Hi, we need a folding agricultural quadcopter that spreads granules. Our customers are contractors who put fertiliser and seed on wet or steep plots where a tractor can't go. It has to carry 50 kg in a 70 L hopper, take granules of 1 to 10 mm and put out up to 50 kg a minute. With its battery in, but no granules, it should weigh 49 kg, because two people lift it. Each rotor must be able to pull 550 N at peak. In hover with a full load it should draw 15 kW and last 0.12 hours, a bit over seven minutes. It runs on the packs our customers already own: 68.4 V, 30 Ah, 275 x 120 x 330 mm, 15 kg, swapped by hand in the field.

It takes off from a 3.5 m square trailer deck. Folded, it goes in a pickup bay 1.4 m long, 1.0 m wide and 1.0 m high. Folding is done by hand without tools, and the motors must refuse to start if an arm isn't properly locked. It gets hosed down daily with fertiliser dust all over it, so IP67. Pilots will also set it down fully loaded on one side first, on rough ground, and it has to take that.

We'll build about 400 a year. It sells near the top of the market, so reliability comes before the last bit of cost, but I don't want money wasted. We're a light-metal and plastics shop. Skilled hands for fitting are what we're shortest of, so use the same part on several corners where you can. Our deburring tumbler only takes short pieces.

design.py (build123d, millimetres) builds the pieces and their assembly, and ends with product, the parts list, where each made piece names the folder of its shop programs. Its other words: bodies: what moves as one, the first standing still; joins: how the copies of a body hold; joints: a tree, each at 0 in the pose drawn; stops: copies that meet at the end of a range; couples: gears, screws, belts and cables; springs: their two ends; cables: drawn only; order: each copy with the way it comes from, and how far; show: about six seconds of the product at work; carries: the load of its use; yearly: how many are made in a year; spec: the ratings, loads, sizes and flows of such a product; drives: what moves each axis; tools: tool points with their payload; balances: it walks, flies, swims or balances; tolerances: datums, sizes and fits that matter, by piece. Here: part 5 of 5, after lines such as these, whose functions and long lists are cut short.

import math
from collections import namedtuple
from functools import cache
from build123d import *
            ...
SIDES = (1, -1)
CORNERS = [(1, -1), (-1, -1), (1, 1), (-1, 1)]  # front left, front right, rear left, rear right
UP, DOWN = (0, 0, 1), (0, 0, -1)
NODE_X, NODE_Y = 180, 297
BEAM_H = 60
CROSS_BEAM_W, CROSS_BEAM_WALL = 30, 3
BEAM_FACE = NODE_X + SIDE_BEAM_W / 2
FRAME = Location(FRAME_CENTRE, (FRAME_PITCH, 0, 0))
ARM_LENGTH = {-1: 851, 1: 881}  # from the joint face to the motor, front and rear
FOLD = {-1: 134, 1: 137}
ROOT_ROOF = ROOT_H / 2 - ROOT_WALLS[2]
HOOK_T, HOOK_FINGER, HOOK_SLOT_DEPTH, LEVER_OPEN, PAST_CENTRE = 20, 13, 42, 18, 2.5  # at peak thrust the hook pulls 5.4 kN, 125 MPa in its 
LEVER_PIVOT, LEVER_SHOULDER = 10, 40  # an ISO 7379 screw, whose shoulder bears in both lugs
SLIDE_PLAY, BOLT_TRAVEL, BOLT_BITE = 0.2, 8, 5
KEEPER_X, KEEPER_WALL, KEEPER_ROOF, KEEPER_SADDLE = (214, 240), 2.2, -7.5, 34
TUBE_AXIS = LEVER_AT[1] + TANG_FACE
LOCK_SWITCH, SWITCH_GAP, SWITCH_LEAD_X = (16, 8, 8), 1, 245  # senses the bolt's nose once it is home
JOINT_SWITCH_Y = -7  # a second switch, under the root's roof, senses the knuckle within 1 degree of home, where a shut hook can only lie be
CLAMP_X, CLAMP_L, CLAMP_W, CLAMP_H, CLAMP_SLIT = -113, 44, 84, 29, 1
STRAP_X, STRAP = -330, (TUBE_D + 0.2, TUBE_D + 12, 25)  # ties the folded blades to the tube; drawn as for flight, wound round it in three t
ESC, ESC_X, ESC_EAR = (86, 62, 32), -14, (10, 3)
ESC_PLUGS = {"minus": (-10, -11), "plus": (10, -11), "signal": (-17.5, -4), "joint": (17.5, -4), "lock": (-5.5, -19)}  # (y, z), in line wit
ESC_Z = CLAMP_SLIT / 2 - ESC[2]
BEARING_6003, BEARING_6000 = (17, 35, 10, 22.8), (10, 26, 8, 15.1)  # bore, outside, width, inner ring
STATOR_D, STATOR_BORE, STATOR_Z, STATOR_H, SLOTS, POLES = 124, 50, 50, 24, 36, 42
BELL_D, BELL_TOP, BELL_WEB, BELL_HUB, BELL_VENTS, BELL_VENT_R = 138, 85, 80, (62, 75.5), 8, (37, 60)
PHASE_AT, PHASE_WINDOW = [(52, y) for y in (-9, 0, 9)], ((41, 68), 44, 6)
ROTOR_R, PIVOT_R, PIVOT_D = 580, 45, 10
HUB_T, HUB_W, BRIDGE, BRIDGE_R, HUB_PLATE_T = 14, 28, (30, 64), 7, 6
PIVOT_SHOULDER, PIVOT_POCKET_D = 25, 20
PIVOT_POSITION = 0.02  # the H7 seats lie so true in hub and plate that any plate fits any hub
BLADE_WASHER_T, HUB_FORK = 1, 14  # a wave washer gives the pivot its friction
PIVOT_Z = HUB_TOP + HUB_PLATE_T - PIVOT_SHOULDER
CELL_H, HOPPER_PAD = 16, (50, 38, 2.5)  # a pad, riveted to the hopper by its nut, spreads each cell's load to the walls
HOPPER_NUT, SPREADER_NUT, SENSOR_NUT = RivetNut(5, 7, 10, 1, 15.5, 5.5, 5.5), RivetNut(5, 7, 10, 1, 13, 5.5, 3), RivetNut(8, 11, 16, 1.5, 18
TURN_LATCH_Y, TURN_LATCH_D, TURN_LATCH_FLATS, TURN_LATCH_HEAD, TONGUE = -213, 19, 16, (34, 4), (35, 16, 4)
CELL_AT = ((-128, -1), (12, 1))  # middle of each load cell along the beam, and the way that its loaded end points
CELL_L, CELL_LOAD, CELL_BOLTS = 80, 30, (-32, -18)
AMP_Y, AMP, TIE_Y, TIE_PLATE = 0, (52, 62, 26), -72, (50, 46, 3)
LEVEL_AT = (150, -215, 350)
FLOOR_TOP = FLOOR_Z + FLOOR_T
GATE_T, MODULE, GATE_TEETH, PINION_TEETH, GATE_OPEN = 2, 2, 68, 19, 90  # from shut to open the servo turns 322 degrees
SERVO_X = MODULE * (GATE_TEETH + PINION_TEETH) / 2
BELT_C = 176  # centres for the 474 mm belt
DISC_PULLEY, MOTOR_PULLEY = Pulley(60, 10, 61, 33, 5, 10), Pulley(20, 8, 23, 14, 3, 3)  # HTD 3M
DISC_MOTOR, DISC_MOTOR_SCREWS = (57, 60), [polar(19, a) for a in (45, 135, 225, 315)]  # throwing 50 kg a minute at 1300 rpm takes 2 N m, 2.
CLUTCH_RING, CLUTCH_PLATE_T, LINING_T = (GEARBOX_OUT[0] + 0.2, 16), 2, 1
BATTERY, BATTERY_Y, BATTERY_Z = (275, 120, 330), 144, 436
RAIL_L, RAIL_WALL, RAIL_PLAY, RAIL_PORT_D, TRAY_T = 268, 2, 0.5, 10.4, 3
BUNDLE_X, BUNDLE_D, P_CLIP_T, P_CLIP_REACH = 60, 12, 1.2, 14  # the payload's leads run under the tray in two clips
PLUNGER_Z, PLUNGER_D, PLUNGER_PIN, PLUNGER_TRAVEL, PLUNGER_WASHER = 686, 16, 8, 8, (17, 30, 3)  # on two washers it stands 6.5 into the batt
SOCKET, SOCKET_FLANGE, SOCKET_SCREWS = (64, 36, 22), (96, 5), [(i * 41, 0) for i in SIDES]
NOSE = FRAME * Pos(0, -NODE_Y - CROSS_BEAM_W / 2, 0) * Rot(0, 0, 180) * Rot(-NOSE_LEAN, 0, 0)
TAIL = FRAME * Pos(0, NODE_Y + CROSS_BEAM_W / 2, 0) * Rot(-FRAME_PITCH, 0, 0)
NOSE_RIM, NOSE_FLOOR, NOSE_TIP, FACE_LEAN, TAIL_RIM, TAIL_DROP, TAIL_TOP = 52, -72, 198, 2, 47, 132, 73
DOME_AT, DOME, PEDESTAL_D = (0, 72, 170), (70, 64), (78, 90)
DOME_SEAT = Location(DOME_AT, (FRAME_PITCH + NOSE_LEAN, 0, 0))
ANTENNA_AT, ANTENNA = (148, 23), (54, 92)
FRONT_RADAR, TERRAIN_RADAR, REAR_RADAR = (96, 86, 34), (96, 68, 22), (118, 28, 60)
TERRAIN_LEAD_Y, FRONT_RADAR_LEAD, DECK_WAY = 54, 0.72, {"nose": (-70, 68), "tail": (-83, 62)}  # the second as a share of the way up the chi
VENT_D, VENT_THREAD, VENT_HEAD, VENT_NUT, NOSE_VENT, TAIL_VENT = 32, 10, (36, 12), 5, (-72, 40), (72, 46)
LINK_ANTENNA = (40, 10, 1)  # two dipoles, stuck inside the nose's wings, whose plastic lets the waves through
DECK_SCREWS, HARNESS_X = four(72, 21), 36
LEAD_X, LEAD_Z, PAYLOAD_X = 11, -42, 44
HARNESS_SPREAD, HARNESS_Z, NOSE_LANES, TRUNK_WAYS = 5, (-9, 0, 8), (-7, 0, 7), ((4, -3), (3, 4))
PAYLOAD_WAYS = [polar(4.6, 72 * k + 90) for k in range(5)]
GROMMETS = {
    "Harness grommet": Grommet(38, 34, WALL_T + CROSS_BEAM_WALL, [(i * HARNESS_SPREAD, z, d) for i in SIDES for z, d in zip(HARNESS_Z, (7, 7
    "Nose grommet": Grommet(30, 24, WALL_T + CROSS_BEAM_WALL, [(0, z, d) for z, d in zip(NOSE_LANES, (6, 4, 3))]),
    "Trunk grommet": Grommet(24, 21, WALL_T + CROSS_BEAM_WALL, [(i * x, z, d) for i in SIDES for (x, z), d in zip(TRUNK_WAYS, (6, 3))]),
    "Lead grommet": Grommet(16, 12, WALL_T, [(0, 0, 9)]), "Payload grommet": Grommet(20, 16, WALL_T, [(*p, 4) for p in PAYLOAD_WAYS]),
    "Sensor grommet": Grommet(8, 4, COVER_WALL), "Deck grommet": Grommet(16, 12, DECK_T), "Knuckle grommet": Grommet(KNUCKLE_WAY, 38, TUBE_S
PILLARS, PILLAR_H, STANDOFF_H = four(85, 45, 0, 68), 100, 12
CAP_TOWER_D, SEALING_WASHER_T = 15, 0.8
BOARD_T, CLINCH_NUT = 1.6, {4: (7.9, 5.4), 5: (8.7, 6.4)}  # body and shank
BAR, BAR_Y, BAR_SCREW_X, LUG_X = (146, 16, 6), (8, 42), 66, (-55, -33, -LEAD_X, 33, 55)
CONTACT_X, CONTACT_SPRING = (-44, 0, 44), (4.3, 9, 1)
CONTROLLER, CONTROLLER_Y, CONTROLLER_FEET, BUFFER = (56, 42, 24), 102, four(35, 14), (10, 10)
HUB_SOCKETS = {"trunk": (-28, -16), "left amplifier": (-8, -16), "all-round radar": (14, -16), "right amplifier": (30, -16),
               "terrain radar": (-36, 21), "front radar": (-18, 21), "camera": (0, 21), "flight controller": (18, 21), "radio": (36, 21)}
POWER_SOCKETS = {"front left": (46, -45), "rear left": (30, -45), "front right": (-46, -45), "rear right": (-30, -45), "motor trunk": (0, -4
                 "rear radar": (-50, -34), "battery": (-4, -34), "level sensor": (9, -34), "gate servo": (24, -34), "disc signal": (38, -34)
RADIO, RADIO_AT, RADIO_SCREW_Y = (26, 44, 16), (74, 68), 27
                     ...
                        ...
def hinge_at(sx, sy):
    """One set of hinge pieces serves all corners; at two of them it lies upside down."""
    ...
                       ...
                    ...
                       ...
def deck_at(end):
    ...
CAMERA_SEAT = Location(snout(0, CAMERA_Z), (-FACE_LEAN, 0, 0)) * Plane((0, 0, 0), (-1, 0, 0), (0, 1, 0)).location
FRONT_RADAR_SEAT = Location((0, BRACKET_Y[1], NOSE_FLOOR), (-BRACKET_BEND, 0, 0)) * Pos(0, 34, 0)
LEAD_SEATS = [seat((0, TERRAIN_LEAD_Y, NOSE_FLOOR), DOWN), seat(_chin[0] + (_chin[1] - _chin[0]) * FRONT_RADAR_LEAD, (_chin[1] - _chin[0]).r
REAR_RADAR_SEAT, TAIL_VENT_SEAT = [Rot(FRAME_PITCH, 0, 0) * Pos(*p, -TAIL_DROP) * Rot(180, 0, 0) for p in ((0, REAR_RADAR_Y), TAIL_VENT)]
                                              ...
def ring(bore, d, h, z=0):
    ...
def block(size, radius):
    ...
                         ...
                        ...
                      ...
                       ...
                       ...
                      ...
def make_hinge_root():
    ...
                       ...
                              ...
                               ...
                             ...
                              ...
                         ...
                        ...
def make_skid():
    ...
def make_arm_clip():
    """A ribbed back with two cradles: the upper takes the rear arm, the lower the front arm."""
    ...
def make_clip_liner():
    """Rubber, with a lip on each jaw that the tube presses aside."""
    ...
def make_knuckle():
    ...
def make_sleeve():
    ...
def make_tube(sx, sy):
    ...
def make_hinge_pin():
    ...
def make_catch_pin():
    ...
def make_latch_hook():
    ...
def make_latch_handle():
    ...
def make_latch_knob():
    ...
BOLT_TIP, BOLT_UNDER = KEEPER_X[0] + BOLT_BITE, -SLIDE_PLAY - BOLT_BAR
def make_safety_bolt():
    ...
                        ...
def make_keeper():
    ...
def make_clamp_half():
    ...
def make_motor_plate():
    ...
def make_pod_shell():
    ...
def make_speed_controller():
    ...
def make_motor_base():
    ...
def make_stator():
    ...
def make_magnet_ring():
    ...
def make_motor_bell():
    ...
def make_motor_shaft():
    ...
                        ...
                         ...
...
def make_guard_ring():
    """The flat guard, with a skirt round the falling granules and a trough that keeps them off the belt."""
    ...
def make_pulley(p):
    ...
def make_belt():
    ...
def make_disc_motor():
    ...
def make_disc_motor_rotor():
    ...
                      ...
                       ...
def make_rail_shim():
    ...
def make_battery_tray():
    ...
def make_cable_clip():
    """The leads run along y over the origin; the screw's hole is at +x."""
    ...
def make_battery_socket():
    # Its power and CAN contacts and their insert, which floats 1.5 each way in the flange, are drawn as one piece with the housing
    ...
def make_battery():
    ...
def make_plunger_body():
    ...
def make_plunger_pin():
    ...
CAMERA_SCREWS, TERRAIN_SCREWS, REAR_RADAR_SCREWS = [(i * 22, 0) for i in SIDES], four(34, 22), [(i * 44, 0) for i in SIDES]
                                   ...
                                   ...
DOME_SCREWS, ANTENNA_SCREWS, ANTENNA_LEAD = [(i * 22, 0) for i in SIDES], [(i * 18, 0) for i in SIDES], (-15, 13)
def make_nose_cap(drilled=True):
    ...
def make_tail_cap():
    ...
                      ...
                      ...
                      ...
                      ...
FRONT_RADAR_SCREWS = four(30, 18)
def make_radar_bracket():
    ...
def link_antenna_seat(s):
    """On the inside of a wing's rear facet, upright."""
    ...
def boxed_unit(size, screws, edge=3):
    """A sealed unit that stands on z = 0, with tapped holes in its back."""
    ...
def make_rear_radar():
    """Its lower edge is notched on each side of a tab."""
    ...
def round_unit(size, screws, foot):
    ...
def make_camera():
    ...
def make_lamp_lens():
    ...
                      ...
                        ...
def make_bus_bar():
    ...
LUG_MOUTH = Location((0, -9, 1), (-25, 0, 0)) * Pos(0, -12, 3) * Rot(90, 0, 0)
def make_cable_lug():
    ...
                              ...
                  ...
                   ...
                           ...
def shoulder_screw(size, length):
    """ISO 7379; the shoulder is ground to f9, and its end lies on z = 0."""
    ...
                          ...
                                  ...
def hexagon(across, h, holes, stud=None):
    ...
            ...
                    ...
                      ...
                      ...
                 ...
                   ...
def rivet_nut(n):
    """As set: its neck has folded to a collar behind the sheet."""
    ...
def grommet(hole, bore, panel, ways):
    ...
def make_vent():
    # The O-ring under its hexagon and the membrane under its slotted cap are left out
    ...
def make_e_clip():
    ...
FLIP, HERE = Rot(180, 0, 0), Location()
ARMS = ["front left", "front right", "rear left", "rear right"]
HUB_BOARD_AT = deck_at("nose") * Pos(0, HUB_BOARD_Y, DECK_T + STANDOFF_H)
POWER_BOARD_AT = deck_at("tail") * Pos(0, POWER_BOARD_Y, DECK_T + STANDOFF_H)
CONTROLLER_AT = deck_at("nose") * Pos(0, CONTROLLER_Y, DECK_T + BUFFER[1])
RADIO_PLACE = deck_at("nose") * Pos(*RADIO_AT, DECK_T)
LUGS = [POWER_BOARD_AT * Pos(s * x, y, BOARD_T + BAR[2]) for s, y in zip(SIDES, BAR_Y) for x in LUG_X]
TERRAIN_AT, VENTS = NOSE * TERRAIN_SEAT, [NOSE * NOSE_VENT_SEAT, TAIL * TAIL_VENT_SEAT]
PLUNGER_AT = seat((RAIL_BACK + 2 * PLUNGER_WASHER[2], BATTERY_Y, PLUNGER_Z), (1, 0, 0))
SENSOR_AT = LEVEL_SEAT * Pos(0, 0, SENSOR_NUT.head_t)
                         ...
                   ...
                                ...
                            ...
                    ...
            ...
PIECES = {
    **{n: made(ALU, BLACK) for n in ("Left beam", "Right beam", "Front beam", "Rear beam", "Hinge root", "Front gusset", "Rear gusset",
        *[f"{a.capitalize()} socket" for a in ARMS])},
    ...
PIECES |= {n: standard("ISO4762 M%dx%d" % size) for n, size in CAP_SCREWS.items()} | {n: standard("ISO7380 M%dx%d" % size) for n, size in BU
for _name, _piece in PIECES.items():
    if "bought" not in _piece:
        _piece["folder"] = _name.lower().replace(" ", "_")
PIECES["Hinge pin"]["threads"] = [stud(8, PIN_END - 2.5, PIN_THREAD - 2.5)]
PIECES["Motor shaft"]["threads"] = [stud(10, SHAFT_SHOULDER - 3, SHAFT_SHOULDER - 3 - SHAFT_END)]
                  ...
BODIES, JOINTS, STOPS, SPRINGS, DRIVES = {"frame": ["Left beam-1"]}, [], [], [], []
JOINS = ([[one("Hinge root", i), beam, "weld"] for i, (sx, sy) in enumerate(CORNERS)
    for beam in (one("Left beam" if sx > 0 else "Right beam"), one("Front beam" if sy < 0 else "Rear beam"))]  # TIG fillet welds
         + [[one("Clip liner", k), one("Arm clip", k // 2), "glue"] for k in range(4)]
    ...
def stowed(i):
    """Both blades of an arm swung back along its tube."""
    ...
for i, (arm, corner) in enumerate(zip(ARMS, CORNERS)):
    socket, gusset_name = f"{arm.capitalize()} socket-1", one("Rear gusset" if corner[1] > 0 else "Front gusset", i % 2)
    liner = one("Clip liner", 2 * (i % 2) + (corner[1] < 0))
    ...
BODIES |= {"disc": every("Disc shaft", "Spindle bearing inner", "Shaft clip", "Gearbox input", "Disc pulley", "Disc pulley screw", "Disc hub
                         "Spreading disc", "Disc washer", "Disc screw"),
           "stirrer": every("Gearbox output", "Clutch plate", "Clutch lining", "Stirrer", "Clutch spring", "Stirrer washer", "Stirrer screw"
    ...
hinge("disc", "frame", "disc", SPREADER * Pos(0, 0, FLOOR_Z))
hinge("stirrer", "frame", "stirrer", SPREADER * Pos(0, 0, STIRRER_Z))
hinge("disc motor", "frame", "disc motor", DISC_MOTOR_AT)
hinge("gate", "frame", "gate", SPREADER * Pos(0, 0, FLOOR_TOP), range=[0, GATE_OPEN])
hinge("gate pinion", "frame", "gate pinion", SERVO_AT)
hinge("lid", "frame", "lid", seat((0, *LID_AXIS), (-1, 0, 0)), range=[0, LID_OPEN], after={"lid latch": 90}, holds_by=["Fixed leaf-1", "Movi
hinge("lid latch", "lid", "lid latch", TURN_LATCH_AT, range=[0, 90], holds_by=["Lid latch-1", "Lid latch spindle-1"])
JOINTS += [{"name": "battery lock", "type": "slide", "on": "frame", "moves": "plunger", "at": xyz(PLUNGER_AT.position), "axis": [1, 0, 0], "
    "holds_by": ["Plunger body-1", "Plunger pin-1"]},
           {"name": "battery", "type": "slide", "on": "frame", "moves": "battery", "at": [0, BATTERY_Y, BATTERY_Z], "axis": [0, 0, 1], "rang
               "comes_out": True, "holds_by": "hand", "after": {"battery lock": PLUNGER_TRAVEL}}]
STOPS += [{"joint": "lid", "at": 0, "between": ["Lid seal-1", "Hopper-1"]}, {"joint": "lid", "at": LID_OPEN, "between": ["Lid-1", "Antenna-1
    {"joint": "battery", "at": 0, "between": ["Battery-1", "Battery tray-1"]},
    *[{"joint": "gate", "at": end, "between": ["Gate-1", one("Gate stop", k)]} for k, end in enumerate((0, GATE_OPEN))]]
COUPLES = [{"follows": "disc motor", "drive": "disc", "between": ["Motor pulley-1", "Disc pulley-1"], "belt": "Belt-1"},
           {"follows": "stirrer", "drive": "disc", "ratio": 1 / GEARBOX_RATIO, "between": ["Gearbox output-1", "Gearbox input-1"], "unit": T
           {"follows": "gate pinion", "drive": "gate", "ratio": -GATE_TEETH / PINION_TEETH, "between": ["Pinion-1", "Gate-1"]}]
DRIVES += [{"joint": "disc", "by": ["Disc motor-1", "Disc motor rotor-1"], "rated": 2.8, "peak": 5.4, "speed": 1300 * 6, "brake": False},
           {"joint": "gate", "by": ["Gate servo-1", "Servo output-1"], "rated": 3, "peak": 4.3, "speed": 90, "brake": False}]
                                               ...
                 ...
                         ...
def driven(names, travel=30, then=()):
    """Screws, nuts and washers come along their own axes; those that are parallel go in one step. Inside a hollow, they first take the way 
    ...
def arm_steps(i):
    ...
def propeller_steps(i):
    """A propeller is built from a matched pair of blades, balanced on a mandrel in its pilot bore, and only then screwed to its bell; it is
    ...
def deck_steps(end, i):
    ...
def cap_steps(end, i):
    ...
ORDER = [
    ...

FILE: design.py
    *[put(one("Lead guard", i), hinge_at(*c), (1, -0.2, 0)) for i, c in enumerate(CORNERS)],
    *[put(one("Joint switch", i), hinge_at(*c), (1, 0, 0)) for i, c in enumerate(CORNERS)],
    *driven(every("Catch pin"), 70), *driven(every("Catch screw"), 10), *[put(one("Skid", k), socket_at(s, 1), DOWN, 80) for k, s in enumerate(SIDES)],
    *driven(every("Skid bolt", "Skid nut"), 15),
    *driven(every("Short spacer", "Long spacer"), 62), *[put(c, FRAME) for c in every("Load cell")], *driven(every("Cell bolt")),
    *[step for k, s in enumerate(SIDES) for step in (put(one("Arm clip", k), HERE, (s, 0, 0)), put(share(k, "Clip liner", of=2), HERE, (0, 1, 0)))],
    *driven(every("Clip bolt", "Clip washer", "Clip nut"), 12),
    *driven(every("Weighing amplifier", "Amplifier screw", "Lashing ring", "Lashing bolt", "Lashing nut")),
    *[put(c, HERE, (-s, 0, 0)) for k, s in enumerate(SIDES) for c in (one("Rail shim", k), one("Right rail" if k else "Left rail"))],
    *driven(every("Rail bolt", "Rail nut"), 12), *[put(c, PLUNGER_AT) for c in every("Plunger washer")],
    put(every("Plunger body", "Plunger pin"), PLUNGER_AT), *driven(every("Plunger nut")),
    put("Battery tray-1", HERE, DOWN), *driven(every("Tray screw")), put("Battery socket-1", HERE, DOWN),
    *driven(every("Socket screw", "Socket nut", "Cable clip", "Cable clip screw", "Cable clip nut")),

    group("radars", first("Radar bracket-1"), *driven(every("Bracket nut")), put("Front radar-1", NOSE * FRONT_RADAR_SEAT), *driven(some("Sensor screw", 3, 4)),
        put("Terrain radar-1", TERRAIN_AT), *driven(every("Terrain screw"))),
    group("nose", first("Nose cover-1"), put(every("Camera", "Lamp lens"), NOSE * CAMERA_SEAT), *driven(some("Sensor screw", 1, 2) + every("Sensor grommet", "Link antenna")),
        *driven(share(0, "Vent", "Vent nut", of=2), 15), put("@radars", NOSE, DOWN), *driven(every("Bracket screw"))),
    *deck_steps("nose", 0), *driven(every("Hub standoff", "Controller buffer")), *[put(c, NOSE) for c in every("Hub board", "Flight controller", "Radio")],
    *driven(every("Board screw", "Radio screw", "Buffer nut")),
    group("nose cap", first("Nose cap-1"), put("All-round radar-1", NOSE * DOME_SEAT), *driven(some("Sensor screw", 7, 2))), *cap_steps("nose", 0),
    group("tail", first("Tail cover-1"), put("Rear radar-1", TAIL * REAR_RADAR_SEAT), *driven(some("Sensor screw", 9, 2)), *driven(share(1, "Vent", "Vent nut", of=2), 15)),
    *deck_steps("tail", 1), *driven(every("Power standoff")),
    group("power board", first("Power board-1"), put(every("Bus bar")), *driven(every("Contact spring", "Contact screw"))),
    put("@power board"), *driven(every("Bar spring", "Bar screw", "Power board screw")),
    put(every("Cable lug")), *driven(every("Lug spring", "Lug screw")),
    group("tail cap", first("Tail cap-1"), put(every("Antenna")), *driven(some("Sensor screw", 11, 4))), *cap_steps("tail", 1),

    group("lid", first("Lid-1"), put(every("Lid latch", "Lid latch spindle")), put("Lid latch nut-1", HERE, DOWN),
          *[put(share(k, "Fixed leaf", "Leaf pin", "Moving leaf", of=2), HERE, (0, 1, 0)) for k in (0, 1)],
          *driven(share(1, "Leaf screw", "Leaf washer", "Leaf nut", of=2), 20), put("Lid seal-1", HERE, DOWN)),
    group("hopper", first("Hopper-1"), *[put(c, FRAME, DOWN) for c in every("Hopper pad")], *driven(every("Hopper nut", "Spreader nut", "Sensor nut"))),
    {"put": ["@hopper"], "path": [[0, 0, 8], [0, 16, 4], [0, 0, 560]]},
    *driven(every("Level sensor"), 24), *driven(every("Hopper screw"), then=[xyz(heading(FRAME, 0, 0, -70))]),
    put("@lid"), *driven(share(0, "Leaf screw", of=2)),
    # The lid is swung open for these pieces, not lifted
    *[{**step, "aside": {c: [0, 0, 120] for c in BODIES["lid"] + every("Lid latch spindle")}}
      for step in (*driven(share(0, "Leaf washer", "Leaf nut", of=2), 40, [[0, 0, 60], [0, 120, 0]]),
          {"put": every("Lid latch tongue"), "path": [[0, 40, 0], [0, 0, 60], [0, -120, 0]]})],
    group("spreader", first("Spreader floor-1"), put("Spindle housing-1", HERE, DOWN, 50), *driven(every("Spindle screw")),
          put(["Spindle bearing outer-1", "Spindle bearing inner-1"], HERE, DOWN), put(["Spindle bearing outer-2", "Spindle bearing inner-2"]),
          put("Disc shaft-1", travel=120), put("Shaft clip-1", HERE, (-1, 0, 0)),
          put("Gate-1", travel=60), *driven(every("Gate stop")), put(every("Stirrer gearbox", "Gearbox input", "Gearbox output")),
          *[put(c, travel=50) for c in ("Clutch plate-1", "Clutch lining-1", "Stirrer-1", "Clutch lining-2", "Clutch plate-2", *every("Clutch spring"))],
          *driven(every("Stirrer washer", "Stirrer screw")), put(every("Gate servo", "Servo output"), HERE, DOWN),
          *driven(every("Servo screw")), put("Pinion-1"), *driven(every("Pinion washer", "Pinion screw")),
          put(every("Disc motor", "Disc motor rotor"), travel=50), *driven(every("Disc motor screw")), put(every("Disc pulley", "Motor pulley"), HERE, DOWN, 60),
          *driven(every("Disc pulley screw", "Motor pulley screw"), 15),
          {"put": ["Belt-1"], "in_place": "wound"},  # slipped over the pulleys, then tightened by sliding the motor
          put("Throat-1", travel=70), put("Guard ring-1", HERE, DOWN, 80), put("Disc hub-1", HERE, DOWN), *driven(every("Disc hub screw"), 15)),
    put("@spreader", HERE, DOWN, 70), *driven(every("Spreader screw")), put("Spreading disc-1", HERE, DOWN, 20), *driven(every("Disc washer", "Disc screw"), 12),

    *[step for i in range(4) for step in arm_steps(i)], *[step for i in range(4) for step in propeller_steps(i)],
    {**put("Battery-1", travel=RAIL_L + 10), "aside": {"Plunger pin-1": [PLUNGER_TRAVEL, 0, 0]}},
]


# ---------------------------------------------------------------- cables

def cable(d, finish, *corners):
    """A cable along straight runs, rounded at each corner. A corner is (body, point)."""
    points = [p for _, p in corners]
    runs = [b - a for a, b in zip(points, points[1:])]
    ways = [run.normalized() for run in runs]
    wanted = [0, *[3.3 * d * tan(max(a.get_angle(b), 10) / 2) for a, b in zip(ways, ways[1:])], 0]
    room = [min(1, 0.98 * run.length / (a + b)) if a + b else 1 for run, a, b in zip(runs, wanted, wanted[1:])]
    through = [(corners[0][0], points[0], ways[0])]
    for k in range(1, len(runs)):
        setback = wanted[k] * min(room[k - 1], room[k])
        through += [(corners[k][0], points[k] - ways[k - 1] * setback, ways[k - 1]), (corners[k][0], points[k] + ways[k] * setback, ways[k])]
    through.append((corners[-1][0], points[-1], ways[-1]))
    return {"d": d, "finish": finish, "through": [[body, xyz(p), xyz(way)] for body, p, way in through]}


def via(place, *points, body="frame"): return [(body, spot(place, *p)) for p in points]
def plug(board_at, socket, rise): return via(board_at, (*socket, BOARD_T), (*socket, rise))
def power_plug(name, rise=46): return plug(POWER_BOARD_AT, POWER_SOCKETS[name], rise)
def hub_plug(name, rise=24): return plug(HUB_BOARD_AT, HUB_SOCKETS[name], rise)
def lug_end(pole, x, reach): return via(LUGS[5 * pole + LUG_X.index(x * SIDES[pole])] * LUG_MOUTH, (0, 0, 0), (0, 0, reach))


BEAM_OUT = NODE_Y + CROSS_BEAM_W / 2
SLACK_START, SLACK_STEP, SLACK_SWAY, SLACK_BENDS = 110, 50, 16, 10  # the leads wave inside the tube, and pay out 50 mm when the arm folds
HARNESS_LANES = {-1: NODE_Y - 7.5, 1: NODE_Y + 1}  # in the rear beam, for the front and the rear arms
RED, BLACK_LEAD = "#b3201a plastic", "black rubber"


def into_controller(i, name):
    """Past the keying screw, and straight out of the tube into its plug."""
    return via(pod_at(*CORNERS[i]), *[(x, *ESC_PLUGS[name]) for x in (CLAMP_X - 30, ESC_X - ESC[0] / 2)], body=f"{ARMS[i]} arm")


def along_arm(i, z, name):
    """From the root over the hinge, at the height z, and in waves through the tube."""
    (sx, sy), arm = CORNERS[i], f"{ARMS[i]} arm"
    joint, z = hinge_at(sx, sy), -sx * sy * z
    slack = [(SLACK_START + k * SLACK_STEP, SLACK_SWAY * (-1) ** k, z) for k in range(SLACK_BENDS)]
    return via(joint, (-48, -18, z), (-8, 12, z)) + via(joint, (50, 11, z), *slack, body=arm) + into_controller(i, name)


def arm_cable(i, core):
    """Minus (0), plus (1) or the signal lead (2), from the tail through the frame, the hinge and the tube to a speed controller."""
    (sx, sy), z, way = CORNERS[i], (-7.2, 0, 6.5)[core], HARNESS_Z[core]
    hole, lane = sx * (HARNESS_X + HARNESS_SPREAD * sy), HARNESS_LANES[sy]
    start = power_plug(ARMS[i], 58) if core == 2 else lug_end(core, sx * (55 if sy > 0 else 33), (16, 44)[core])
    frame = via(FRAME, (hole, BEAM_OUT + (24 if core == 2 else 32), way), (hole, lane, way))
    if sy < 0:
        frame += via(FRAME, (sx * NODE_X, lane + 6, z), (sx * (NODE_X - 8), NODE_Y - 90, z), (sx * (NODE_X - 8), 60 - NODE_Y, z), (sx * (NODE_X - 5), -NODE_Y, z))
    else:
        frame += via(FRAME, (sx * NODE_X, lane + 2, z))
    return cable(4 if core == 2 else 7, RED if core == 1 else BLACK_LEAD, *start, *frame, *along_arm(i, z, ("minus", "plus", "signal")[core]))


def phase_lead(i, x, y):
    """It hangs from the stator and bends into its plug, which the hand can draw outward."""
    z = ESC_Z + ESC[2] / 2
    return cable(7, BLACK_LEAD, *via(pod_at(*CORNERS[i]), (ESC_X + ESC[0] / 2, y, z), (x, y, z), (x, y, STATOR_Z - 4), body=f"{ARMS[i]} arm"))


def switch_lead(i):
    """From a lock switch into the tube, and along its floor to the speed controller."""
    (sx, sy), arm, z = CORNERS[i], f"{ARMS[i]} arm", KEEPER_ROOF - KEEPER_WALL - LOCK_SWITCH[2] / 2
    start = via(handle_at(sx, sy), (BOLT_TIP + SWITCH_GAP + LOCK_SWITCH[0], 0, z), (SWITCH_LEAD_X, 0, z), (SWITCH_LEAD_X, 0, TUBE_AXIS + 14), body=arm)
    return cable(2.5, BLACK_LEAD, *start, *via(pod_at(sx, sy), (SWITCH_LEAD_X + 70 - ARM_LENGTH[sy], sx * sy * 8, -17), body=arm), *into_controller(i, "lock"))


def joint_lead(i):
    """From a joint switch back into the root, and on top of the arm's other leads to the speed controller."""
    (sx, sy), z, lane = CORNERS[i], ROOT_ROOF - LOCK_SWITCH[2] / 2, 10.3
    start = [(-SWITCH_GAP - LOCK_SWITCH[0], JOINT_SWITCH_Y, z), (-70, JOINT_SWITCH_Y, z), (-70, -10, lane)]
    return cable(2.5, BLACK_LEAD, *via(hinge_at(sx, sy), *[(x, y, -sx * sy * z) for x, y, z in start]), *along_arm(i, lane, "joint"))


def battery_lead(pole):
    x = -SIDES[pole] * LEAD_X
    z = BATTERY_Z - TRAY_T - 13
    return cable(9, (BLACK_LEAD, RED)[pole], *via(HERE, (x, BATTERY_Y + SOCKET[1] / 2, z), (x, 240, z)),
            *via(FRAME, (x, BEAM_OUT - 44, LEAD_Z), (x, BEAM_OUT + 18, LEAD_Z)), *lug_end(pole, x, (16, 36)[pole])[::-1])


def payload_lead(name, k, end, *route):
    """From the power board through the tail's wall, down behind the battery, and forward through the clips as far as y = end."""
    u, v = PAYLOAD_WAYS[k]
    x, z = BUNDLE_X + 0.85 * u, BATTERY_Z - TRAY_T - P_CLIP_T - BUNDLE_D / 2 + 0.85 * v
    return cable(4, BLACK_LEAD, *power_plug(name, 22), *via(FRAME, (PAYLOAD_X + u, BEAM_OUT + 18, LEAD_Z + v), (PAYLOAD_X + u, BEAM_OUT - 40, LEAD_Z + v)),
            *via(HERE, (x, 244 - v, z), (x, end, z), *route))


def to_nose(sx, z):
    """Along the outer lane of a side beam and into the nose."""
    return via(FRAME, (sx * (NODE_X + 8), 80 - NODE_Y, z), (sx * (NODE_X + 4), -NODE_Y, z), (sx * HARNESS_X, -NODE_Y, z), (sx * HARNESS_X, -BEAM_OUT - 18, z))


def from_tail(sx, k, lane):
    """A trunk (0) or an antenna's lead (1), through the middle grommet and over the harness."""
    (x, z), y, over = TRUNK_WAYS[k], (NODE_Y + 1, NODE_Y - 6)[k], 14.5
    return via(FRAME, (sx * x, BEAM_OUT + 26, z), (sx * x, y, z), (sx * 34, y, over), (sx * (NODE_X - 50), y, over), (sx * (NODE_X + 4), NODE_Y, lane),
            (sx * (NODE_X + 8), NODE_Y - 80, lane))


def antenna_lead(s):
    x, y = ANTENNA_AT[0] + ANTENNA_LEAD[0], ANTENNA_AT[1] + ANTENNA_LEAD[1]
    return cable(3, BLACK_LEAD, *via(TAIL, (s * x, y, TAIL_TOP), (s * x, y, 34), (s * 100, 56, 34), (s * 40, 56, 34)), *from_tail(s, 1, NOSE_LANES[2]),
            *to_nose(s, NOSE_LANES[2]), *via(CONTROLLER_AT, (-s * 22, -50, 48), (-s * 22, 10, 48), (-s * 22, 10, CONTROLLER[2])))


def link_lead(s):
    return cable(1.5, BLACK_LEAD, *via(RADIO_PLACE, (s * 6, 16, RADIO[2]), (s * 6, 16, 62)), *via(NOSE, (s * 110, 88, 28)),
            *via(NOSE * link_antenna_seat(s), (0, 0, 14), (0, 0, LINK_ANTENNA[2])))

def cell_leads(s):
    (front, _), (rear, _), z = *CELL_AT, BEAM_H / 2 + CELL_H / 2
    return [cable(3, BLACK_LEAD, *via(FRAME, (s * NODE_X, front + CELL_L / 2, z), (s * NODE_X, front + 54, z), (s * (BEAM_FACE + 12), -46, z - 4),
            (s * (BEAM_FACE + 12), -AMP[0] / 2, z - 4))),
            cable(3, BLACK_LEAD, *via(FRAME, (s * (NODE_X + 8), rear - 24, z), (s * BEAM_FACE, rear - 24, z))),
            cable(4, BLACK_LEAD, *via(FRAME, (s * BEAM_FACE, AMP_Y, 0), (s * (NODE_X + 8), AMP_Y, 0)), *to_nose(s, NOSE_LANES[1]),
                *hub_plug("left amplifier" if s > 0 else "right amplifier", 19)[::-1])]


# Each speed controller takes its throttle on a PWM line of its own. A CAN bus that only the four and the flight controller share backs that up,
#   and reports each arm's two switches: the motors don't arm until all four joints are closed and all four bolts are home. Both buses run at 500 kbit/s, which allows stubs of 5 m.
# On the power board: the disc motor, 68 V, 6.7 A and 12.7 A at peak, with its own CAN driver, on 1.3 mm2 behind a 16 A ceramic fuse that breaks 20 kA DC (a short draws 1.1 kA);
#   and four converters of 1 A, each behind its own fuse and surge clamp:
#   flight rail, 12 V: flight controller, radio, camera and the hub board's 3.3 V, 0.8 A;  radar rail, 12 V: the four radars, 0.96 A;
#   back-up rail, 12 V: the flight controller's second input and nothing else, 0.33 A;
#   payload rail, 24 V: gate servo (0.65 A stalled), weighing amplifiers, level sensor and the lamps, which the hub board switches; 0.86 A in all.
# The left trunk carries the flight, radar and payload rails, the level signal and the second CAN bus, for radars, battery and payload, to the hub board.
# The right trunk carries the PWM lines, the motors' bus and the back-up rail to the flight controller. The radio has a serial line to it, and Ethernet from the camera.
# Both positioning antennas go to the flight controller, and both link antennas to the radio, on coaxial leads.
# There is no stop button: the handset disarms the motors, and the battery's switch cuts all power.
# On the boards, sockets that take the same plug have the same pins and voltage.
# Each lead has a keyed plug at its unit, and those of hopper and spreader also one under the tray; they are drawn as plain leads
# From the frame to the tube an arm's four leads share a stiff braided sleeve, which guards them and pushes them back as the arm opens; it isn't drawn
CABLES = [
    *[battery_lead(pole) for pole in (0, 1)], *[arm_cable(i, core) for i in range(4) for core in range(3)], *[phase_lead(i, *p) for i in range(4) for p in PHASE_AT],
    *[lead(i) for lead in (switch_lead, joint_lead) for i in range(4)],
    cable(6, BLACK_LEAD, *power_plug("trunk", 72), *from_tail(1, 0, NOSE_LANES[0]), *to_nose(1, NOSE_LANES[0]), *hub_plug("trunk", 22)[::-1]),
    cable(6, BLACK_LEAD, *power_plug("motor trunk", 72), *from_tail(-1, 0, NOSE_LANES[0]), *to_nose(-1, NOSE_LANES[0]),
          *via(CONTROLLER_AT, (12, -52, 56), (12, -10, 56), (12, -10, CONTROLLER[2]))),
    *[lead(s) for lead in (antenna_lead, link_lead) for s in SIDES], *[lead for s in SIDES for lead in cell_leads(s)],
    payload_lead("battery", 1, 196, (24, 184, 420), (24, BATTERY_Y + SOCKET[1] / 2, 420)),
    *[payload_lead(name, k, 64, (x, 68, 380), (x, BELT_C - 101, 270), (x - 6, BELT_C - 101, 244), (x - 6, BELT_C - 101, FLOOR_TOP + DISC_MOTOR[1]))
        for name, k, x in (("disc motor", 3, 12), ("disc signal", 2, 2))],
    payload_lead("gate servo", 4, 60, (SERVO_X, 62, 380), (SERVO_X, 62, 134), (SERVO_X, -68, 134)),
    payload_lead("level sensor", 0, 60, (157, 60, 400), (157, -180, 400), (176, LEVEL_AT[1], 380), (176, *LEVEL_AT[1:]), tuple(spot(SENSOR_AT, 0, 0, 8))),
    cable(4, BLACK_LEAD, *power_plug("rear radar", 24), *via(deck_at("tail"), (*DECK_WAY["tail"], 36), (*DECK_WAY["tail"], -18)),
        *via(TAIL * REAR_RADAR_SEAT, (0, 0, -22), (0, 0, 0))),
    cable(4, BLACK_LEAD, *hub_plug("terrain radar"), *via(deck_at("nose"), (*DECK_WAY["nose"], 36), (*DECK_WAY["nose"], -18)),
        *via(NOSE * LEAD_SEATS[0], (0, 0, -20), (0, 0, 6)), *via(TERRAIN_AT, (0, 0, 0))),
    cable(4, BLACK_LEAD, *hub_plug("front radar", 40), *via(NOSE, (0, 140, 22)), *via(NOSE * LEAD_SEATS[1], (0, 0, -24), (0, 0, 9))),
    cable(4, BLACK_LEAD, *hub_plug("camera", 46), *via(NOSE, (-3, 140, 28)), *via(NOSE * CAMERA_SEAT, (3, 0, -24), (3, 0, 0))),
    cable(4, BLACK_LEAD, *via(RADIO_PLACE, (0, 6, RADIO[2]), (0, 6, 54)), *via(NOSE, (20, 140, 26)), *via(NOSE * CAMERA_SEAT, (-3, 0, -24), (-3, 0, 0))),
    cable(4, BLACK_LEAD, *hub_plug("all-round radar", 50), *via(NOSE * DOME_SEAT, (0, 0, -40), (0, 0, 0))),
    cable(4, BLACK_LEAD, *hub_plug("flight controller", 42), *via(CONTROLLER_AT, (10, 4, 42), (10, 4, CONTROLLER[2]))),
    cable(4, BLACK_LEAD, *hub_plug("radio"), *via(RADIO_PLACE, (0, -6, 34), (0, -6, RADIO[2]))),
]

SHOW = [{"move": {f"{a} rotor": 720 * sx * sy for a, (sx, sy) in zip(ARMS, CORNERS)}, "seconds": 1.5},
        {"move": {"gate": GATE_OPEN, "disc": -1080, **{f"{a} rotor": 2160 * sx * sy for a, (sx, sy) in zip(ARMS, CORNERS)}}, "seconds": 2, "steady": True},
        {"move": {"gate": 0, **{k: v for i in range(4) for k, v in stowed(i).items()}, **{f"{a} catch": BOLT_TRAVEL for a in ARMS}}, "seconds": 0.8},
        {"move": {f"{a} latch": LEVER_OPEN for a in ARMS}, "seconds": 0.4},
        {"move": {f"{a} fold": FOLD[1] for a in ARMS[2:]}, "seconds": 1.2}, {"move": {f"{a} fold": FOLD[-1] for a in ARMS[:2]}, "seconds": 1.2}]

if __name__ == "__main__":
    assembly = Compound(children=[
        *copies("Left beam", make_left_beam()),  # Left beam
        *copies("Right beam", make_right_beam()),  # Right beam
        *copies("Front beam", make_front_beam()),  # Front beam
        *copies("Rear beam", make_rear_beam()),  # Rear beam
        *copies("Hinge root", make_hinge_root()),  # Hinge root
        *copies("Lead guard", make_lead_guard()),  # Lead guard
        *copies("Joint switch", block(LOCK_SWITCH, 0.5)),  # Joint switch
        *copies("Catch pin", make_catch_pin()),  # Catch pin
        *copies("Catch screw", set_screw(5, 5)),  # Catch screw
        *copies("Front left socket", make_front_left_socket()),  # Front left socket
        *copies("Front right socket", make_front_right_socket()),  # Front right socket
        *copies("Rear left socket", make_rear_left_socket()),  # Rear left socket
        *copies("Rear right socket", make_rear_right_socket()),  # Rear right socket
        *copies("Front gusset", make_front_gusset()),  # Front gusset
        *copies("Rear gusset", make_rear_gusset()),  # Rear gusset
        *copies("Skid", make_skid()),  # Skid
        *screws("Skid bolt"),  # Skid bolt
        *copies("Skid nut", nut(5)),  # Skid nut
        *copies("Arm clip", make_arm_clip()),  # Arm clip
        *copies("Clip liner", make_clip_liner()),  # Clip liner
        *screws("Clip bolt"),  # Clip bolt
        *copies("Clip washer", ring(5.3, 10, 1)),  # Clip washer
        *copies("Clip nut", nut(5)),  # Clip nut
        *copies("Short spacer", make_short_spacer()),  # Short spacer
        *copies("Long spacer", make_long_spacer()),  # Long spacer
        *copies("Load cell", make_load_cell()),  # Load cell
        *screws("Cell bolt"),  # Cell bolt
        *copies("Weighing amplifier", make_amplifier()),  # Weighing amplifier
        *copies("Amplifier screw", tapping_screw(9.5)),  # Amplifier screw
        *copies("Lashing ring", make_lashing_ring()),  # Lashing ring
        *copies("Lashing nut", nut(5)),  # Lashing nut
        *screws("Lashing bolt"),  # Lashing bolt
        *copies("Knuckle", make_knuckle()),  # Knuckle
        *copies("Knuckle grommet", grommet(*GROMMETS["Knuckle grommet"])),  # Knuckle grommet
        *copies("Sleeve", make_sleeve()),  # Sleeve
        *copies("Front left tube", make_tube(1, -1)),  # Front left tube
        *copies("Front right tube", make_tube(-1, -1)),  # Front right tube
        *copies("Rear left tube", make_tube(1, 1)),  # Rear left tube
        *copies("Rear right tube", make_tube(-1, 1)),  # Rear right tube
        *screws("Cross bolt"),  # Cross bolt
        *copies("Cross nut", nut(5)),  # Cross nut
        *copies("Hinge bush", make_bush()),  # Hinge bush
        *copies("Hinge pin", make_hinge_pin()),  # Hinge pin
        *copies("Pin washer", ring(8.4, 16, 1.6)),  # Pin washer
        *copies("Pin nut", nut(8)),  # Pin nut
        *copies("Latch hook", make_latch_hook()),  # Latch hook
        *copies("Latch spring washer", ring(10.5, 20, 0.5)),  # Latch spring washer
        *copies("Latch pivot", shoulder_screw(LEVER_PIVOT, LEVER_SHOULDER)),  # Latch pivot
        *copies("Pivot washer", ring(8.4, 16, 1.6)),  # Pivot washer
        *copies("Pivot nut", nut(8)),  # Pivot nut
        *copies("Latch handle", make_latch_handle()),  # Latch handle
        *screws("Handle screw"),  # Handle screw
        *copies("Latch knob", make_latch_knob()),  # Latch knob
        *copies("Knob screw", countersunk_screw(4, 12)),  # Knob screw
        *copies("Safety bolt", make_safety_bolt()),  # Safety bolt
        *copies("Bolt spring", make_bolt_spring()),  # Bolt spring
        *copies("Keeper", make_keeper()),  # Keeper
        *copies("Lock switch", block(LOCK_SWITCH, 0.5)),  # Lock switch
        *copies("Clamp half", make_clamp_half()),  # Clamp half
        *copies("Motor plate", make_motor_plate()),  # Motor plate
        *screws("Clamp screw"),  # Clamp screw
        *screws("Keying screw"),  # Keying screw
        *copies("Pod shell", make_pod_shell()),  # Pod shell
        *screws("Pod screw"),  # Pod screw
        *copies("Blade strap", ring(*STRAP)),  # Blade strap
        *copies("Speed controller", make_speed_controller()),  # Speed controller
        *screws("Controller screw"),  # Controller screw
        *copies("Motor base", make_motor_base()),  # Motor base
        *screws("Motor screw"),  # Motor screw
        *copies("Stator", make_stator()),  # Stator
        *copies("Motor bearing outer", outer_ring(BEARING_6003)),  # Motor bearing outer
        *copies("Motor bearing inner", inner_ring(BEARING_6003)),  # Motor bearing inner
        *copies("Magnet ring", make_magnet_ring()),  # Magnet ring
        *copies("Motor bell", make_motor_bell()),  # Motor bell
        *copies("Motor shaft", make_motor_shaft()),  # Motor shaft
        *copies("Ring spacer", make_ring_spacer()),  # Ring spacer
        *copies("Shaft washer", make_shaft_washer()),  # Shaft washer
        *copies("Shaft nut", nut(10)),  # Shaft nut
        *copies("Propeller hub", make_propeller_hub()),  # Propeller hub
        *copies("Hub plate", make_hub_plate()),  # Hub plate
        *screws("Hub screw"),  # Hub screw
        *copies("CCW blade", make_ccw_blade()),  # CCW blade
        *copies("CW blade", make_cw_blade()),  # CW blade
        *copies("CCW core", make_ccw_core()),  # CCW core
        *copies("CW core", make_cw_core()),  # CW core
        *copies("Blade bush", make_blade_bush()),  # Blade bush
        *copies("Blade bolt", shoulder_screw(PIVOT_D, PIVOT_SHOULDER)),  # Blade bolt
        *copies("Blade nut washer", ring(8.4, 16, 1.6)),  # Blade nut washer
        *copies("Blade nut", nut(8)),  # Blade nut
        *copies("Blade spring", ring(10.5, 20, 0.5)),  # Blade spring
        *copies("Blade washer", ring(10.2, 26, BLADE_WASHER_T)),  # Blade washer
        *copies("Hopper", make_hopper()),  # Hopper
        *copies("Hopper pad", make_hopper_pad()),  # Hopper pad
        *copies("Hopper nut", rivet_nut(HOPPER_NUT)),  # Hopper nut
        *screws("Hopper screw"),  # Hopper screw
        *copies("Level sensor", make_level_sensor()),  # Level sensor
        *copies("Sensor nut", rivet_nut(SENSOR_NUT)),  # Sensor nut
        *copies("Lid", make_lid()),  # Lid
        *copies("Lid seal", make_lid_seal()),  # Lid seal
        *copies("Fixed leaf", make_fixed_leaf()),  # Fixed leaf
        *copies("Leaf pin", make_leaf_pin()),  # Leaf pin
        *copies("Moving leaf", make_moving_leaf()),  # Moving leaf
        *copies("Leaf screw", countersunk_screw(4, 16)),  # Leaf screw
        *copies("Leaf washer", ring(4.3, 9, 0.8)),  # Leaf washer
        *copies("Leaf nut", nut(4)),  # Leaf nut
        *copies("Lid latch", make_lid_latch()),  # Lid latch
        *copies("Lid latch nut", hexagon(22, 3, upward([(0, 0)], 0, TURN_LATCH_D, 3))),  # Lid latch nut
        *copies("Lid latch spindle", make_lid_latch_spindle()),  # Lid latch spindle
        *copies("Lid latch tongue", make_lid_latch_tongue()),  # Lid latch tongue
        *copies("Spreader nut", rivet_nut(SPREADER_NUT)),  # Spreader nut
        *copies("Throat", make_throat()),  # Throat
        *copies("Spreader floor", make_spreader_floor()),  # Spreader floor
        *copies("Guard ring", make_guard_ring()),  # Guard ring
        *screws("Spreader screw"),  # Spreader screw
        *screws("Gate stop"),  # Gate stop
        *copies("Gate", make_gate()),  # Gate
        *copies("Pinion", make_pinion()),  # Pinion
        *screws("Pinion screw"),  # Pinion screw
        *copies("Pinion washer", ring(3.2, 7, 0.5)),  # Pinion washer
        *copies("Gate servo", make_servo_case()),  # Gate servo
        *copies("Servo output", make_servo_output()),  # Servo output
        *screws("Servo screw"),  # Servo screw
        *copies("Spindle housing", make_spindle_housing()),  # Spindle housing
        *screws("Spindle screw"),  # Spindle screw
        *copies("Stirrer gearbox", make_stirrer_gearbox()),  # Stirrer gearbox
        *copies("Gearbox input", make_gearbox_input()),  # Gearbox input
        *copies("Gearbox output", make_gearbox_output()),  # Gearbox output
        *copies("Spindle bearing outer", outer_ring(BEARING_6000)),  # Spindle bearing outer
        *copies("Spindle bearing inner", inner_ring(BEARING_6000)),  # Spindle bearing inner
        *copies("Disc shaft", make_disc_shaft()),  # Disc shaft
        *copies("Shaft clip", make_e_clip()),  # Shaft clip
        *copies("Stirrer", make_stirrer()),  # Stirrer
        *copies("Clutch plate", make_clutch_plate()),  # Clutch plate
        *copies("Clutch lining", ring(*CLUTCH_RING, LINING_T)),  # Clutch lining
        *copies("Clutch spring", make_clutch_spring()),  # Clutch spring
        *copies("Stirrer washer", ring(4.3, 12, 1)),  # Stirrer washer
        *screws("Stirrer screw"),  # Stirrer screw
        *copies("Disc pulley", make_pulley(DISC_PULLEY)),  # Disc pulley
        *copies("Disc pulley screw", set_screw(5, 10)),  # Disc pulley screw
        *copies("Belt", make_belt()),  # Belt
        *copies("Motor pulley", make_pulley(MOTOR_PULLEY)),  # Motor pulley
        *copies("Motor pulley screw", set_screw(3, 3)),  # Motor pulley screw
        *copies("Disc motor", make_disc_motor()),  # Disc motor
        *copies("Disc motor rotor", make_disc_motor_rotor()),  # Disc motor rotor
        *screws("Disc motor screw"),  # Disc motor screw
        *copies("Disc hub", make_disc_hub()),  # Disc hub
        *copies("Disc hub screw", set_screw(5, 6)),  # Disc hub screw
        *copies("Spreading disc", make_disc()),  # Spreading disc
        *copies("Disc washer", ring(5.3, 15, 1.2)),  # Disc washer
        *screws("Disc screw"),  # Disc screw
        *copies("Left rail", make_left_rail()),  # Left rail
        *copies("Right rail", make_right_rail()),  # Right rail
        *copies("Rail shim", make_rail_shim()),  # Rail shim
        *screws("Rail bolt"),  # Rail bolt
        *copies("Rail nut", nut(5)),  # Rail nut
        *copies("Battery tray", make_battery_tray()),  # Battery tray
        *screws("Tray screw"),  # Tray screw
        *copies("Battery socket", make_battery_socket()),  # Battery socket
        *screws("Socket screw"),  # Socket screw
        *copies("Socket nut", nut(4)),  # Socket nut
        *copies("Cable clip", make_cable_clip()),  # Cable clip
        *screws("Cable clip screw"),  # Cable clip screw
        *copies("Cable clip nut", nut(4)),  # Cable clip nut
        *copies("Battery", make_battery()),  # Battery
        *copies("Plunger body", make_plunger_body()),  # Plunger body
        *copies("Plunger pin", make_plunger_pin()),  # Plunger pin
        *copies("Plunger washer", ring(*PLUNGER_WASHER)),  # Plunger washer
        *copies("Plunger nut", nut(PLUNGER_D)),  # Plunger nut
        *copies("Nose cover", make_nose_cover()),  # Nose cover
        *copies("Nose cap", make_nose_cap()),  # Nose cap
        *copies("Nose seal", make_nose_seal()),  # Nose seal
        *copies("Nose deck", make_nose_deck()),  # Nose deck
        *copies("Tail cover", make_tail_cover()),  # Tail cover
        *copies("Tail cap", make_tail_cap()),  # Tail cap
        *copies("Tail seal", make_tail_seal()),  # Tail seal
        *copies("Tail deck", make_tail_deck()),  # Tail deck
        *screws("Deck screw"),  # Deck screw
        *copies("Deck nut", clinch_nut(5)),  # Deck nut
        *copies("Harness grommet", grommet(*GROMMETS["Harness grommet"])),  # Harness grommet
        *copies("Deck grommet", grommet(*GROMMETS["Deck grommet"])),  # Deck grommet
        *copies("Trunk grommet", grommet(*GROMMETS["Trunk grommet"])),  # Trunk grommet
        *copies("Lead grommet", grommet(*GROMMETS["Lead grommet"])),  # Lead grommet
        *copies("Payload grommet", grommet(*GROMMETS["Payload grommet"])),  # Payload grommet
        *copies("Nose grommet", grommet(*GROMMETS["Nose grommet"])),  # Nose grommet
        *copies("Sensor grommet", grommet(*GROMMETS["Sensor grommet"])),  # Sensor grommet
        *copies("Vent", make_vent()),  # Vent
        *copies("Vent nut", hexagon(VENT_HEAD[0] + 2, VENT_NUT, upward([(0, 0)], 0, VENT_D, VENT_NUT))),  # Vent nut
        *copies("Pillar", standoff(4, PILLAR_H)),  # Pillar
        *copies("Sealing washer", ring(4.3, 9, SEALING_WASHER_T)),  # Sealing washer
        *screws("Cap screw"),  # Cap screw
        *copies("Camera", make_camera()),  # Camera
        *copies("Lamp lens", make_lamp_lens()),  # Lamp lens
        *copies("Radar bracket", make_radar_bracket()),  # Radar bracket
        *copies("Bracket nut", clinch_nut(4)),  # Bracket nut
        *screws("Bracket screw"),  # Bracket screw
        *copies("Terrain radar", boxed_unit(TERRAIN_RADAR, TERRAIN_SCREWS)),  # Terrain radar
        *copies("Front radar", boxed_unit(FRONT_RADAR, FRONT_RADAR_SCREWS)),  # Front radar
        *copies("All-round radar", round_unit(DOME, DOME_SCREWS, 10)),  # All-round radar
        *copies("Rear radar", make_rear_radar()),  # Rear radar
        *copies("Antenna", round_unit(ANTENNA, ANTENNA_SCREWS, 48)),  # Antenna
        *screws("Terrain screw"),  # Terrain screw
        *screws("Sensor screw"),  # Sensor screw
        *copies("Hub board", make_hub_board()),  # Hub board
        *copies("Hub standoff", standoff(3, STANDOFF_H)),  # Hub standoff
        *screws("Board screw"),  # Board screw
        *screws("Radio screw"),  # Radio screw
        *copies("Flight controller", make_flight_controller()),  # Flight controller
        *copies("Controller buffer", make_buffer()),  # Controller buffer
        *copies("Buffer nut", nut(4)),  # Buffer nut
        *copies("Radio", make_radio()),  # Radio
        *copies("Link antenna", block(LINK_ANTENNA, 1)),  # Link antenna
        *copies("Power board", make_power_board()),  # Power board
        *copies("Power standoff", standoff(4, STANDOFF_H)),  # Power standoff
        *copies("Bus bar", make_bus_bar()),  # Bus bar
        *copies("Contact spring", ring(*CONTACT_SPRING)),  # Contact spring
        *screws("Contact screw"),  # Contact screw
        *copies("Bar spring", ring(4.3, 9, 0.5)),  # Bar spring
        *screws("Bar screw"),  # Bar screw
        *screws("Power board screw"),  # Power board screw
        *copies("Cable lug", make_cable_lug()),  # Cable lug
        *copies("Lug spring", ring(5.3, 10, 0.5)),  # Lug spring
        *screws("Lug screw"),  # Lug screw
    ])

def pivot_seats(z): return {"features": [{"at": [x, y, z], "d": PIVOT_D, "size": "H7", "position": PIVOT_POSITION} for x, y in PIVOTS]}


product = {
    "name": "Folding agricultural quadcopter with granule spreader", "yearly": 400,
    "pieces": PIECES, "bodies": BODIES, "joins": JOINS, "joints": JOINTS, "stops": STOPS, "springs": SPRINGS, "couples": COUPLES, "drives": DRIVES, "balances": True,
    "tools": [{"on": "Hopper-1", "at": [0, -101, 560], "payload_kg": 50}], "carries": [{"on": ["Hopper-1"], "newtons": 490}],
    "cables": CABLES, "order": ORDER, "show": SHOW,
    "tolerances": {"Propeller hub": pivot_seats((PIVOT_Z + BELL_TOP + HUB_T) / 2), "Hub plate": pivot_seats(HUB_PLATE_T / 2)},
    # Nose and tail are shut by foam seals and by grommets that grip each lead, and breathe through membranes; sensors and screws in their walls are bedded in sealant
    "spec": {"grams": 49000, "volts": 68.4, "watts": 15000, "ip": 67, "run_hours": 0.12, "size": [None, None, 872],
             "loads": [{"on": one("Propeller hub", i), "newtons": 550, "way": [0, 0, 1]} for i in (0, 2)]},  # a rotor's peak thrust
}
